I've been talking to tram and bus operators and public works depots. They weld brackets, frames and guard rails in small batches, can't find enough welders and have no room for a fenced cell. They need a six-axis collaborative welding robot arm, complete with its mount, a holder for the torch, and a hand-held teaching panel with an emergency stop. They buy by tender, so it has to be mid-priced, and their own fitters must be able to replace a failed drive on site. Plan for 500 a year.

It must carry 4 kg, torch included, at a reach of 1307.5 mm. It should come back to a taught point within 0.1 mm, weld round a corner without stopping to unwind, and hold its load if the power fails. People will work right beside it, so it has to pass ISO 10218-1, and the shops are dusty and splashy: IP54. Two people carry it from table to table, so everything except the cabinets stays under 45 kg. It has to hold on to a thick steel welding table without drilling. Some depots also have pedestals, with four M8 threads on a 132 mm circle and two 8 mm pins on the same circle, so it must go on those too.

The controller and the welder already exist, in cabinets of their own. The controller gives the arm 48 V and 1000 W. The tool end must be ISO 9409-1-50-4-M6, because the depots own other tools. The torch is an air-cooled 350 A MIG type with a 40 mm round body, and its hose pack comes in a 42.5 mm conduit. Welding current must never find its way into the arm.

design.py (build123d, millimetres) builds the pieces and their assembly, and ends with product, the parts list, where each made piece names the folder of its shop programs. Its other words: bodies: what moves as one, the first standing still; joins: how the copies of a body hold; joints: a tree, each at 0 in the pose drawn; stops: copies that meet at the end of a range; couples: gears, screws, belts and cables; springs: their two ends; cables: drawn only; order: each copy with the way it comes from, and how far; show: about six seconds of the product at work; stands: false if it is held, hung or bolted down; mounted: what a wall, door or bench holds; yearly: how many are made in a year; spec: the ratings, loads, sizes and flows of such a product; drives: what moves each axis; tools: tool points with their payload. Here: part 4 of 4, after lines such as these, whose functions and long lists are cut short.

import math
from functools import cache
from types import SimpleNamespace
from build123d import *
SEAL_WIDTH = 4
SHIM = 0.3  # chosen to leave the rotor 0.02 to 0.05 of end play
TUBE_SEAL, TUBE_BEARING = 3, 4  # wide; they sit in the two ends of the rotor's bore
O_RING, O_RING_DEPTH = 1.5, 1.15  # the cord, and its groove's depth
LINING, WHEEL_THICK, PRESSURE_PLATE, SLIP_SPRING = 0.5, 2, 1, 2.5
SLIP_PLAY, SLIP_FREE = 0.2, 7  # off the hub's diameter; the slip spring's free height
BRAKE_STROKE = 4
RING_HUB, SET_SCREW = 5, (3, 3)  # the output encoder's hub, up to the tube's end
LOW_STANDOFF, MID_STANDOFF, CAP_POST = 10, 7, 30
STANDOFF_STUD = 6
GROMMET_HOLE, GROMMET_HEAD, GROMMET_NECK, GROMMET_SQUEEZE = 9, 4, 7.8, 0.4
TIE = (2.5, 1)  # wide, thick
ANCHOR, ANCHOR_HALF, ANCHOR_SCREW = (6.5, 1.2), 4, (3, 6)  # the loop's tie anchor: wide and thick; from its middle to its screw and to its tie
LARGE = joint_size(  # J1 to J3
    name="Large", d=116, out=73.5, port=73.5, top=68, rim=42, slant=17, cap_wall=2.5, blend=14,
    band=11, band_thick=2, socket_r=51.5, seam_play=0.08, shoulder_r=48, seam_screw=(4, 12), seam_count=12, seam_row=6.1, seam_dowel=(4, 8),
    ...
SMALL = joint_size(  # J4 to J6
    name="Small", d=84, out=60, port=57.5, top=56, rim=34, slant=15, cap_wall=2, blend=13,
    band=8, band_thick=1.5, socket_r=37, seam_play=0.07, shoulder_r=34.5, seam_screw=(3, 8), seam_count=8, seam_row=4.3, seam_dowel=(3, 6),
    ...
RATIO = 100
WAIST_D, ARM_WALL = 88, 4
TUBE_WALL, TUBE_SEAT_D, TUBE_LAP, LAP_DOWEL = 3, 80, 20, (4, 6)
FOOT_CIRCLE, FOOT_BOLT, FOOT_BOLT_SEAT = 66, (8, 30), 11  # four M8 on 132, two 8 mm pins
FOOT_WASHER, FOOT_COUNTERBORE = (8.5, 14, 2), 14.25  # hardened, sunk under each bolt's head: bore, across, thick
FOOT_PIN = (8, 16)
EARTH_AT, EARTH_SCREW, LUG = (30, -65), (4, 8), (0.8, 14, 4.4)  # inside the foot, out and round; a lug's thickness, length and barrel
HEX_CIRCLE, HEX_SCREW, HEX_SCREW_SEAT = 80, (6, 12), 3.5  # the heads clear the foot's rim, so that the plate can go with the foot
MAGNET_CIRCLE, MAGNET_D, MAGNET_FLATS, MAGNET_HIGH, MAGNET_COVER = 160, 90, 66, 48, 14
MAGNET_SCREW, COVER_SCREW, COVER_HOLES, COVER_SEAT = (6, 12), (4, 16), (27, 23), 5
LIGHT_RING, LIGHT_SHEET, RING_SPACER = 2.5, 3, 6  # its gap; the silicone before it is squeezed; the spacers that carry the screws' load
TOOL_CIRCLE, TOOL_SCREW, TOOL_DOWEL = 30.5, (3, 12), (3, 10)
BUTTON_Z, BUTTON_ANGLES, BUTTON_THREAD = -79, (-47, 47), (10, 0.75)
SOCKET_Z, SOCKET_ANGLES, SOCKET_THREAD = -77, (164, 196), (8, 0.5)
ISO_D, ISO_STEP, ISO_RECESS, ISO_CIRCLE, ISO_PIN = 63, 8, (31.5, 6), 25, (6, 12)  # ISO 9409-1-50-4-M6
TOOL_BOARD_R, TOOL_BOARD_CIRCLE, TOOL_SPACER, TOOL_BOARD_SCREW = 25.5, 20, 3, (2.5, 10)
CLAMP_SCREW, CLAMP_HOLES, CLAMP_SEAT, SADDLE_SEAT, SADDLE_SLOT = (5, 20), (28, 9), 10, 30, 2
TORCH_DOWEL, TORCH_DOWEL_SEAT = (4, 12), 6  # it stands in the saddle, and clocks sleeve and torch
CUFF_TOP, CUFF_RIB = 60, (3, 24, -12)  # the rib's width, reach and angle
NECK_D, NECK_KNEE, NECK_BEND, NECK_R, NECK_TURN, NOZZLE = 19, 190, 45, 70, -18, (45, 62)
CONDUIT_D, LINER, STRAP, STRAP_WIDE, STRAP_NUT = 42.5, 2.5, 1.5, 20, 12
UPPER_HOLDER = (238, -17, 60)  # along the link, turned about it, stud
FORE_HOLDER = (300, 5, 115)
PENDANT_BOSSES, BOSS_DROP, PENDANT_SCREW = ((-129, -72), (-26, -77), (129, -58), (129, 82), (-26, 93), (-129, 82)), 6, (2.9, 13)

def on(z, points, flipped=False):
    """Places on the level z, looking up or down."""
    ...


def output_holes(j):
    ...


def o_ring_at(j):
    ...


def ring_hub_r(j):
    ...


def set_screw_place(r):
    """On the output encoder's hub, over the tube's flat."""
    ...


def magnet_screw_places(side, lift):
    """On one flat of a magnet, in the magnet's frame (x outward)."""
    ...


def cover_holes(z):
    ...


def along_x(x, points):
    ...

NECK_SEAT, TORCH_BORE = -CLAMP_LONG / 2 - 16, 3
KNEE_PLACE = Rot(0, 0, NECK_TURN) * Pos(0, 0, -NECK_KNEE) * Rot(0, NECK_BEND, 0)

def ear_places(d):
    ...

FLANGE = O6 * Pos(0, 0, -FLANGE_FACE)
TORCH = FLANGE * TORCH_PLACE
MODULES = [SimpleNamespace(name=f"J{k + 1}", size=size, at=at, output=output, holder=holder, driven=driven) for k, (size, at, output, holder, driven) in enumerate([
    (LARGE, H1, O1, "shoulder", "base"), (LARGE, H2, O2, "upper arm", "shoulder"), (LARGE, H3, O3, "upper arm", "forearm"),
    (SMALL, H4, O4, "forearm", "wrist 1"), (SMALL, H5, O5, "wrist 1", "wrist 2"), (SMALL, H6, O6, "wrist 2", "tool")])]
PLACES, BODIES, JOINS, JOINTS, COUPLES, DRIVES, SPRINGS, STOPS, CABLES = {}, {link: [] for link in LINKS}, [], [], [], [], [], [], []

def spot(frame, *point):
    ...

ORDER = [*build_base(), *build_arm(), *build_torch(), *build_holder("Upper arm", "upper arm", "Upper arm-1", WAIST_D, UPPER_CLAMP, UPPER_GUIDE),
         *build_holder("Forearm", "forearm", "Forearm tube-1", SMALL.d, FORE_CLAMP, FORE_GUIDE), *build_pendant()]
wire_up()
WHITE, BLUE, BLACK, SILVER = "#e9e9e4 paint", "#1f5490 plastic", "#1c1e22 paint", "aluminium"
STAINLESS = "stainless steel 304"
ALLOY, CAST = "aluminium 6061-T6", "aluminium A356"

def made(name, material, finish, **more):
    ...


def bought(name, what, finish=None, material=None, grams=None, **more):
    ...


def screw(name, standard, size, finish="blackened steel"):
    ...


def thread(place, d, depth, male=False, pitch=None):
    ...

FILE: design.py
def standoff_piece(name, length):
    ends = [thread(Location(), 3, STANDOFF_STUD, True), thread(Pos(0, 0, length), 3, min(length - 2, 8))]
    return bought(name, f"hexagon standoff M3 x {length}, male-female", "nickel", "brass C360", round(0.18 * length + 0.3, 1), threads=ends)


def dowel_piece(name, size):
    return bought(name, "ISO2338 {}x{}".format(*size))


def slip_spring_piece(j):
    what = f"multi-turn wave spring for a {2 * j.hub_r:g} mm shaft, {SLIP_FREE} mm free, {j.slip_newtons} N at {SLIP_SPRING} mm"
    return bought(f"{j.name} slip spring", what, "stainless steel", "spring steel", round(j.slip_r / 5))


def module_pieces(j):
    n, g, steel = j.name, j.grams, "alloy steel 42CrMo4"
    reducer = f"strain wave reducer size {j.gear}, {RATIO}:1, high-torque cup type, {j.peak} N m peak, with crossed roller bearing for {j.tilt} N m of tilt"
    rotor_bearing = {} if j.bearing_name.startswith("BEARING") else dict(finish="steel", material="bearing steel 100Cr6", grams=g["bearing"])
    return {
        **made(f"{n} housing", CAST, WHITE), **made(f"{n} cap", "PC-ABS", BLUE), **made(f"{n} cap gasket", "foam", "light grey rubber"), **made(f"{n} band", "silicone", "#24507c rubber"),
        **made(f"{n} rotor shaft", steel, "steel"), **made(f"{n} rear plate", ALLOY, SILVER), **made(f"{n} output flange", ALLOY, SILVER), **made(f"{n} cable tube", steel, "steel"),
        **made(f"{n} brake hub", steel, "blackened steel"), **made(f"{n} brake wheel", "wear steel 450 HB", "blackened steel"), **made(f"{n} pressure plate", STAINLESS, "stainless steel"),
        **made(f"{n} spring cap", steel, "blackened steel"), **made(f"{n} control board", "FR4", "green plastic"), **made(f"{n} power board", "FR4", "green plastic"),
        **bought(f"{n} stator", j.motor, "copper", "electrical steel M270-35A", g["stator"]), **bought(f"{n} magnet ring", j.motor, "dark grey paint", "mild steel S235", g["magnet"]),
        **bought(f"{n} roller bearing outer ring", reducer, "steel", steel, g["outer"]), **bought(f"{n} circular spline", reducer, "blackened steel", steel, g["spline"]),
        **bought(f"{n} roller bearing inner ring", reducer, "steel", steel, g["inner"], threads=[thread(p, j.output_screw[0], j.race - 4) for p in on(j.face, output_holes(j), True)]),
        **bought(f"{n} flexspline", reducer, "steel", steel, g["cup"]), **bought(f"{n} wave generator", reducer, "steel", steel, g["cam"]),
        **bought(f"{n} bearing inner ring", j.bearing_name, **rotor_bearing), **bought(f"{n} bearing outer ring", j.bearing_name, **rotor_bearing),
        **bought(f"{n} shaft seal", f"radial shaft seal {j.bearing[0]} x {j.seal_d} x {SEAL_WIDTH}", "black rubber", "rubber FKM", 3),
        **bought(f"{n} O-ring", f"ORING {2 * o_ring_at(j)[0]:g}x{O_RING}", "black rubber", "rubber NBR"),
        **bought(f"{n} flange O-ring", f"ORING {j.face_ring}x{O_RING}", "black rubber", "rubber NBR"),
        **bought(f"{n} tube seal", f"radial shaft seal {j.tube[0]} x {j.tube_bearing[1]} x {TUBE_SEAL}", "black rubber", "rubber FKM", 1),
        **bought(f"{n} tube bearing", f"ball bearing {j.tube_bearing[0]}-2RS, {j.tube[0]} x {j.tube_bearing[1]} x {TUBE_BEARING}", "steel", "bearing steel 100Cr6", g["tube_bearing"]),
        **bought(f"{n} shim", f"shim ring for a {j.bearing[1]} mm bearing, {SHIM} thick", "steel", "spring steel", 0.7),
        **bought(f"{n} brake lining", f"dry friction disc {2 * j.hub_r:g} x {2 * j.slip_r:g} x {LINING}, friction 0.35", "#5a4632 paint", "phenolic laminate", round(j.slip_r / 30, 1)),
        **slip_spring_piece(j), **dowel_piece(f"{n} seam dowel", j.seam_dowel), **dowel_piece(f"{n} output dowel", j.output_dowel),
        **bought(f"{n} motor encoder ring", f"magnetic encoder ring {2 * j.motor_track[0]:g} x {2 * j.motor_track[1]:g}, 17 bit", "black paint", "stainless steel 430", g["motor_ring"]),
        **bought(f"{n} output encoder ring", f"absolute magnetic encoder ring {2 * j.output_track[1]:g} mm on a set screw hub, 19 bit", "dark grey paint", "stainless steel 430", g["output_ring"],
                 threads=[thread(set_screw_place(ring_hub_r(j)), *SET_SCREW)]),
        **screw(f"{n} cap screw", "ISO7380", (3, j.cap_screw), "stainless steel"), **screw(f"{n} seam screw", "ISO10642", j.seam_screw), **screw(f"{n} plate screw", "ISO4762", j.plate_screw),
        **screw(f"{n} cam screw", "ISO4762", j.shaft_screw), **screw(f"{n} wheel screw", "ISO7380", j.wheel_screw), **screw(f"{n} reducer screw", "ISO4762", j.gear_screw),
        **screw(f"{n} output screw", "ISO4762", j.output_screw)}


def clamp_pieces(name, d):
    what, r = f"rubber-lined pipe clamp {d} mm with M8 nut", d / 2 + LINER + STRAP + STRAP_NUT
    holes = [thread(p, 8, STRAP_NUT - 0.5) for p in along_x(r, [(0, 0)])] + [thread(p, 5, STRAP) for p in ear_places(d)]
    return {**bought(f"{name} clamp strap", what, "zinc steel", "steel DC01", round(0.3 * d + 12), threads=holes), **bought(f"{name} clamp back", what, "zinc steel", "steel DC01", round(0.3 * d + 5)),
            **bought(f"{name} clamp liner", what, "black rubber", "rubber EPDM", round(0.12 * d))}


MAGNET = "switchable permanent magnet with lever, 180 kg hold"
SOLENOID_UNIT = f"open-frame solenoid 12 V 2.5 W, {BRAKE_STROKE} mm stroke, 0.8 N at its start (3.2 N on a 48 V pulse) and 5 N at its end"
NECK_UNIT = "MIG torch neck 45 degrees, 350 A, with nozzle and contact tip"
PLUG_UNIT = "M12 parking socket on an M8 stud, with angled plug"
# The job, as J1 to J6: a fillet weld on the table, 240 mm along x, round a corner, and 160 mm along y
APPROACH, RETRACT = (13.9, 4.1, 28.1, 37.7, 8.9, -20.5), (38.7, 12.9, 23.0, 52.8, 4.9, 16.3)
SEAM = [(16.2, 7.7, 34.9, 47.3, 8.9, -22.9), (21.9, 16.8, 28.4, 47.9, 8.8, -28.9), (26.0, 24.8, 21.3, 47.4, 8.6, -33.3), (29.2, 32.1, 13.6, 46.0, 8.3, -36.7),
        (27.6, 25.2, 23.3, 59.7, 7.9, -3.3), (20.7, 18.8, 31.3, 71.2, 0.5, 34.2), (29.4, 16.6, 32.5, 68.4, 2.8, 25.6), (39.0, 15.8, 32.6, 65.2, 5.0, 16.0)]


def go(angles, seconds, **more):
    return {"move": {m.name: angle for m, angle in zip(MODULES, angles)}, "seconds": seconds, **more}


product = {
    "name": "Collaborative welding arm on a magnetic base",
    "yearly": 500,
    "pieces": {
        **made("Carrier plate", "mild steel S235", BLACK), **made("Carrier side", "mild steel S235", BLACK), **made("Adapter plate", ALLOY, "#d4d4d0 paint"), **made("Foot", CAST, WHITE),
        **bought("Magnet body", MAGNET, "#55524c paint", "mild steel S235", 1950,
                 threads=[thread(p, 6, 11) for side in (-1, 1) for p in magnet_screw_places(side, 0)] + [thread(p, COVER_SCREW[0], 9) for p in cover_holes(MAGNET_HIGH)]),
        **bought("Magnet cover", MAGNET, "#b01e38 paint", ALLOY, 190), **bought("Magnet lever", MAGNET, BLACK, "mild steel S235", 230),
        **screw("Magnet screw", "ISO7380", MAGNET_SCREW), **screw("Adapter screw", "ISO4762", HEX_SCREW), **screw("Foot bolt", "ISO4762", FOOT_BOLT),
        **bought("Foot washer", "hardened washer {} x {} x {}, 45 HRC".format(*FOOT_WASHER), "blackened steel", "alloy steel 42CrMo4", 1.5),
        **screw("Magnet cover screw", "ISO4762", COVER_SCREW), **dowel_piece("Foot pin", FOOT_PIN), **bought("Base gland", "GLAND M16"),
        **screw("Earth screw", "ISO7045", EARTH_SCREW, "zinc steel"), **bought("Earth lug", "crimp ring lug M4, 2.5 mm2", "nickel", "copper", 1),
        **module_pieces(LARGE), **module_pieces(SMALL),
        **bought("Grommet", f"slit strain relief grommet with a tie neck, for a {GROMMET_HOLE} mm hole", "black rubber", "rubber EPDM", 0.4),
        **bought("Grommet tie", f"cable tie {TIE[0]} mm, heat-stabilised", "black plastic", "PA6", 0.1),
        **bought("Loop anchor", f"cable tie {TIE[0]} mm with an M3 screw anchor, heat-stabilised", "white plastic", "PA6", 0.2), **screw("Anchor screw", "ISO7380", ANCHOR_SCREW),
        **made("Brake pin", "tool steel O1", "steel"), **made("Brake spring", "spring steel", "steel"),
        **bought("Brake solenoid", SOLENOID_UNIT, "zinc steel", "steel DC01", 18), **bought("Brake plunger", SOLENOID_UNIT, "nickel", "free-cutting steel 11SMnPb30", 3.3),
        **bought("Encoder reader", "magnetic encoder read head 3.3 V, BiSS", "black plastic", "PBT-GF30", 0.1),
        **standoff_piece("Low standoff", LOW_STANDOFF), **standoff_piece("Mid standoff", MID_STANDOFF), **standoff_piece("Cap post", CAP_POST),
        **screw("Solenoid screw", "ISO4762", (2.5, 6)), **screw("Board screw", "ISO7045", (3, 6), "nickel"), **screw("Set screw", "ISO4026", SET_SCREW),
        **made("Upper arm", CAST, WHITE), **made("Elbow bend", CAST, WHITE), **made("Forearm tube", ALLOY, WHITE), **made("Forearm end", ALLOY, SILVER), **dowel_piece("Lap dowel", LAP_DOWEL),
        **made("Tool body", ALLOY, SILVER), **made("Light ring", "silicone", "clear"), **made("Tool flange", ALLOY, SILVER), **made("Tool board", "FR4", "green plastic"),
        **dowel_piece("Tool dowel", TOOL_DOWEL), **screw("Tool screw", "ISO4762", TOOL_SCREW), **screw("Tool board screw", "ISO7045", TOOL_BOARD_SCREW, "nickel"),
        **bought("Ring spacer", f"steel spacer 3.2 x {RING_SPACER} x {LIGHT_RING}", "zinc steel", "free-cutting steel 11SMnPb30", 0.4),
        **bought("Board spacer", f"nylon spacer 2.7 x 5 x {TOOL_SPACER}", "white plastic", "PA6", 0.1),
        **bought("Button", "push button M10, 24 V 0.1 A, IP65", "stainless steel", "stainless steel 304", 5, threads=[thread(Location(), BUTTON_THREAD[0], 7, True, BUTTON_THREAD[1])]),
        **bought("Tool socket", "M8 panel socket, 8 poles, 30 V 1.5 A", "nickel", "brass C360", 4, threads=[thread(Location(), SOCKET_THREAD[0], 7, True, SOCKET_THREAD[1])]),
        **made("Bracket disc", ALLOY, SILVER), **made("Bracket arm", ALLOY, SILVER), **made("Clamp saddle", ALLOY, SILVER), **made("Clamp cap", ALLOY, SILVER),
        **made("Insulating sleeve", "phenolic laminate", "#a8674a plastic"), **dowel_piece("Flange pin", ISO_PIN),
        **bought("Torch dowel", "insulating dowel pin {} x {}, glass-epoxy".format(*TORCH_DOWEL), "#c8c896 plastic", "FR4", 0.3),
        **screw("Flange screw", "ISO4762", (6, 16)), **screw("Bracket screw", "ISO4762", (6, 16)), **screw("Saddle screw", "ISO4762", (6, 14)), **screw("Clamp screw", "ISO4762", CLAMP_SCREW),
        **bought("Torch body", "robot MIG torch body 350 A, air-cooled, on its hose pack", "black plastic", "brass C360", 420, threads=[thread(Pos(0, 0, NECK_SEAT + 15), 30, 15, True, 1.5)]),
        **bought("Neck nut", NECK_UNIT, "black plastic", "PA6-GF30", 60, threads=[thread(Pos(0, 0, NECK_SEAT + 15), 30, 15, False, 1.5)]),
        **bought("Torch neck", NECK_UNIT, "#15181e plastic", "copper", 260), **bought("Neck sleeve", NECK_UNIT, "yellow plastic", "PVC", 1),
        **bought("Nozzle", NECK_UNIT, "#5e5448 paint", "copper", 65), **bought("Contact tip", NECK_UNIT, "copper", "copper", 18),
        **bought("Bracket socket", PLUG_UNIT, "nickel", "brass C360", 18, threads=[thread(Location(), 8, 8, True)]), **bought("Angled plug", PLUG_UNIT, "#2a2a2c plastic", "PA6", 10),
        **clamp_pieces("Upper arm", WAIST_D), **clamp_pieces("Forearm", SMALL.d), **clamp_pieces("Conduit", CONDUIT_D), **screw("Pipe clamp screw", "ISO7045", (5, 16), "zinc steel"),

        **screw("Upper arm stud", "ROD", (8, UPPER_HOLDER[2]), "zinc steel"), **screw("Forearm stud", "ROD", (8, FORE_HOLDER[2]), "zinc steel"), **bought("Stud nut", "ISO4035 M8", "zinc steel"),
        **made("Pendant shell", "PC-ABS", "#63c03c plastic"), **made("Pendant bezel", "PC-ABS", "#8e8e8c plastic"), **made("Pendant gasket", "foam", "light grey rubber"),
        **bought("Pendant screw", "TAPPING {}x{}".format(*PENDANT_SCREW)),
        **bought("Touch panel", "10.8 inch touch panel computer with two Ethernet ports, 24 V 12 W", "#c9ccd4 plastic", "glass", 620),
        **bought("Stop button", "emergency stop button 16 mm, two break contacts, 24 V 1 A, IP65", "#c8202c plastic", "PA6", 25, threads=[thread(Location(), 16, 10, True, 1)]),
        **bought("Power button", "push button 12 mm, 24 V 0.5 A, IP65", "white plastic", "PA6", 6, threads=[thread(Location(), 12, 10, True, 1)]),
        **bought("Network jack", "potted RJ45 panel jack with lead and a seal in its groove, IP54 unmated", "black plastic", "PBT-GF30", 5),
        **bought("Mode switch", "selector switch 12 mm, 24 V 0.5 A, IP65", "yellow plastic", "PA6", 10, threads=[thread(Location(), 12, 10, True, 1)]), **bought("Pendant gland", "GLAND M12"),
        **bought("Enabling grip", "hand-held three-position enabling switch, two channels, 24 V, IP65, with its cord", "#2a2a2c plastic", "PA6", 180),
        **{key: value for name, m, pitch in (("Stop nut", 16, 1), ("Switch nut", 12, 1), ("Gland nut", 12, 1.5))
           for key, value in bought(name, f"panel nut M{m} x {pitch}", "nickel", "brass C360", 2, threads=[thread(Pos(0, 0, 3), m, 3, False, pitch)]).items()}},
    "bodies": BODIES, "joins": JOINS, "joints": JOINTS, "stops": STOPS, "couples": COUPLES, "springs": SPRINGS,
    # The controller's limits
    #   Load: it keeps each reducer's mean (cubic) torque under its rating. With the arm level at full reach J2 holds 168 N m with 4 kg, and 141 N m with the torch alone.
    #     So the 4 kg, which include torch and hose pack, may dwell only within 1.0 m of J1's axis; beyond, J2 holds them for 55% of the time at most, and moves slowly.
    #   Speed: each axis is held to what its free torque stops in 0.4 s, with the inertia of the pose; the pins fall only at 0.5 s. Stretched out with 4 kg (22 kg m2),
    #     J1 stops from 210 degrees/s with 204 N m when the foot is bolted down. On the magnets its torque is capped at 65 N m and its speed at 60 degrees/s: 0.36 s and 11 degrees.
    "drives": DRIVES,
    "tools": [{"on": "Tool flange-1", "at": spot(FLANGE, 0, 0, 0), "payload_kg": 4}],
    # Rails and loads
    #   48 V, earthed at its minus, from the controller's 1000 W power box (16 A slow fuse, 21 A for seconds), through two stop contactors and the base cable
    #     to J1's power board, and on by the red and black wires (fine strands in ETFE: 2 mm2 to J3, 1.5 mm2 to J6). The brake chopper (52 V) is on the arm's side of the contactors.
    #     Each power board has a suppressor, reports the rail's voltage, and feeds its electronics and brake through a 2 A fuse; the tool's lead has one of 0.5 A.
    #   Earth: from the base cable to the screw inside the foot, and on by the green-yellow wire; each power board passes it on, and hands it to its housing through two standoffs.
    #   12 V, 0.5 A from each power board's step-down converter: gate driver, and over the header to the control board.
    #   3.3 V, 0.15 A from each control board's step-down converter, which loses 0.1 W: controller, bus, current amplifiers, encoder readers.
    #   24 V, 1 A from the controller, by the cord's red and black wires: the pendant's touch panel.
    #   Motors: the three half-bridges of the power board, by three phase wires; 26 A peak (J1 to J3), 7 A peak (J4 to J6). Each shunt has an amplifier on the
    #     control board; thermistors in the winding (grey lead) and beside the transistors lower the current when they are hot.
    #   Brakes: two switches and a shunt in series on the power board, by two wires. 48 V for 50 ms pulls the pin; then the current is held at 0.18 A, however warm the
    #     coil is: 3.8 N against the spring's 1.75 N. Its rate of rise shows whether the plunger is seated; if not, the joint stops. Without power the springs set them.
    #   Encoders: three readers soldered under each control board.
    #   Bus: CAN and two 24 V stop lines, by the blue cable from joint to joint, whose far end has a 4-pole plug; 7.5 mm across its corners, it passes every tube.
    #     On the wrist's boards the socket beside the tube has three more poles, for the tool's supply; the leads of J4 and J5 leave them empty.
    #   Through each joint the four cores lie loose. Gripped only at the power board and at the flange's anchor, they spread a turn over the tube and the service loop.
    #   Tool end: J6's red cable brings the fused 48 V and earth, its blue one the bus; both buttons and both sockets plug into the tool board, whose LEDs light the ring.
    #   Tool port: the joints' bus ends on the tool board. The sockets have an RS-485 line of their own, and 12 V behind an electronic fuse of 0.25 A; each pin is protected.
    #   Stop button: two break contacts, by the yellow leads and the pendant's cord to the controller's safety relay. It cuts the welder's enable, lets the drives brake
    #     for 0.5 s, and then opens the contactors and both stop lines. Either line, falling, takes the supply from every gate driver and brake coil, whatever the rail holds.
    #   Enabling grip: two contacts, by its own cord to the controller's safety relay. In teaching, the arm moves only while the grip is held half-pressed.
    #   Pendant: its panel talks to the controller by Ethernet, on the cord's blue lead; power button, mode switch and service jack plug into the panel.
    #   The torch's thin signal lead is parked on a blind socket on the bracket. Base cable, both cords and conduit run on to their cabinets
    "cables": CABLES,
    "order": ORDER,
    "show": [{"light": True, "seconds": 0.2}, go(APPROACH, 1), go(SEAM[0], 0.4), *[go(point, 0.4, steady=True) for point in SEAM[1:]], go(RETRACT, 0.4), go((0,) * 6, 1.1),
             {"move": {f"{m.name} brake": BRAKE_STROKE for m in MODULES}, "seconds": 0.3}],
    # It needs its magnets on, on a steel plate; there the controller holds J1 to 65 N m, a third of what their friction bears.
    # If the power fails at J1's 60 degrees/s, its brake may twist the base on the plate by 3 degrees; the magnets keep their grip.
    "stands": False, "mounted": ["Magnet body-1", "Magnet body-2", "Magnet body-3"],
    "spec": {"grams": 37200, "volts": 48, "watts": 1000, "ip": 54, "mates": [["Tool flange-1", "PCD 50"], ["Foot-1", "PCD 132"]],
             "flows": [{"of": "argon", "bar": 0.2, "in": spot(TORCH, 0, 0, CUFF_TOP - 3), "out": spot(TORCH * KNEE_PLACE, 4.8, 0, 4 - sum(NOZZLE)), "bore": 1.5}]},
}
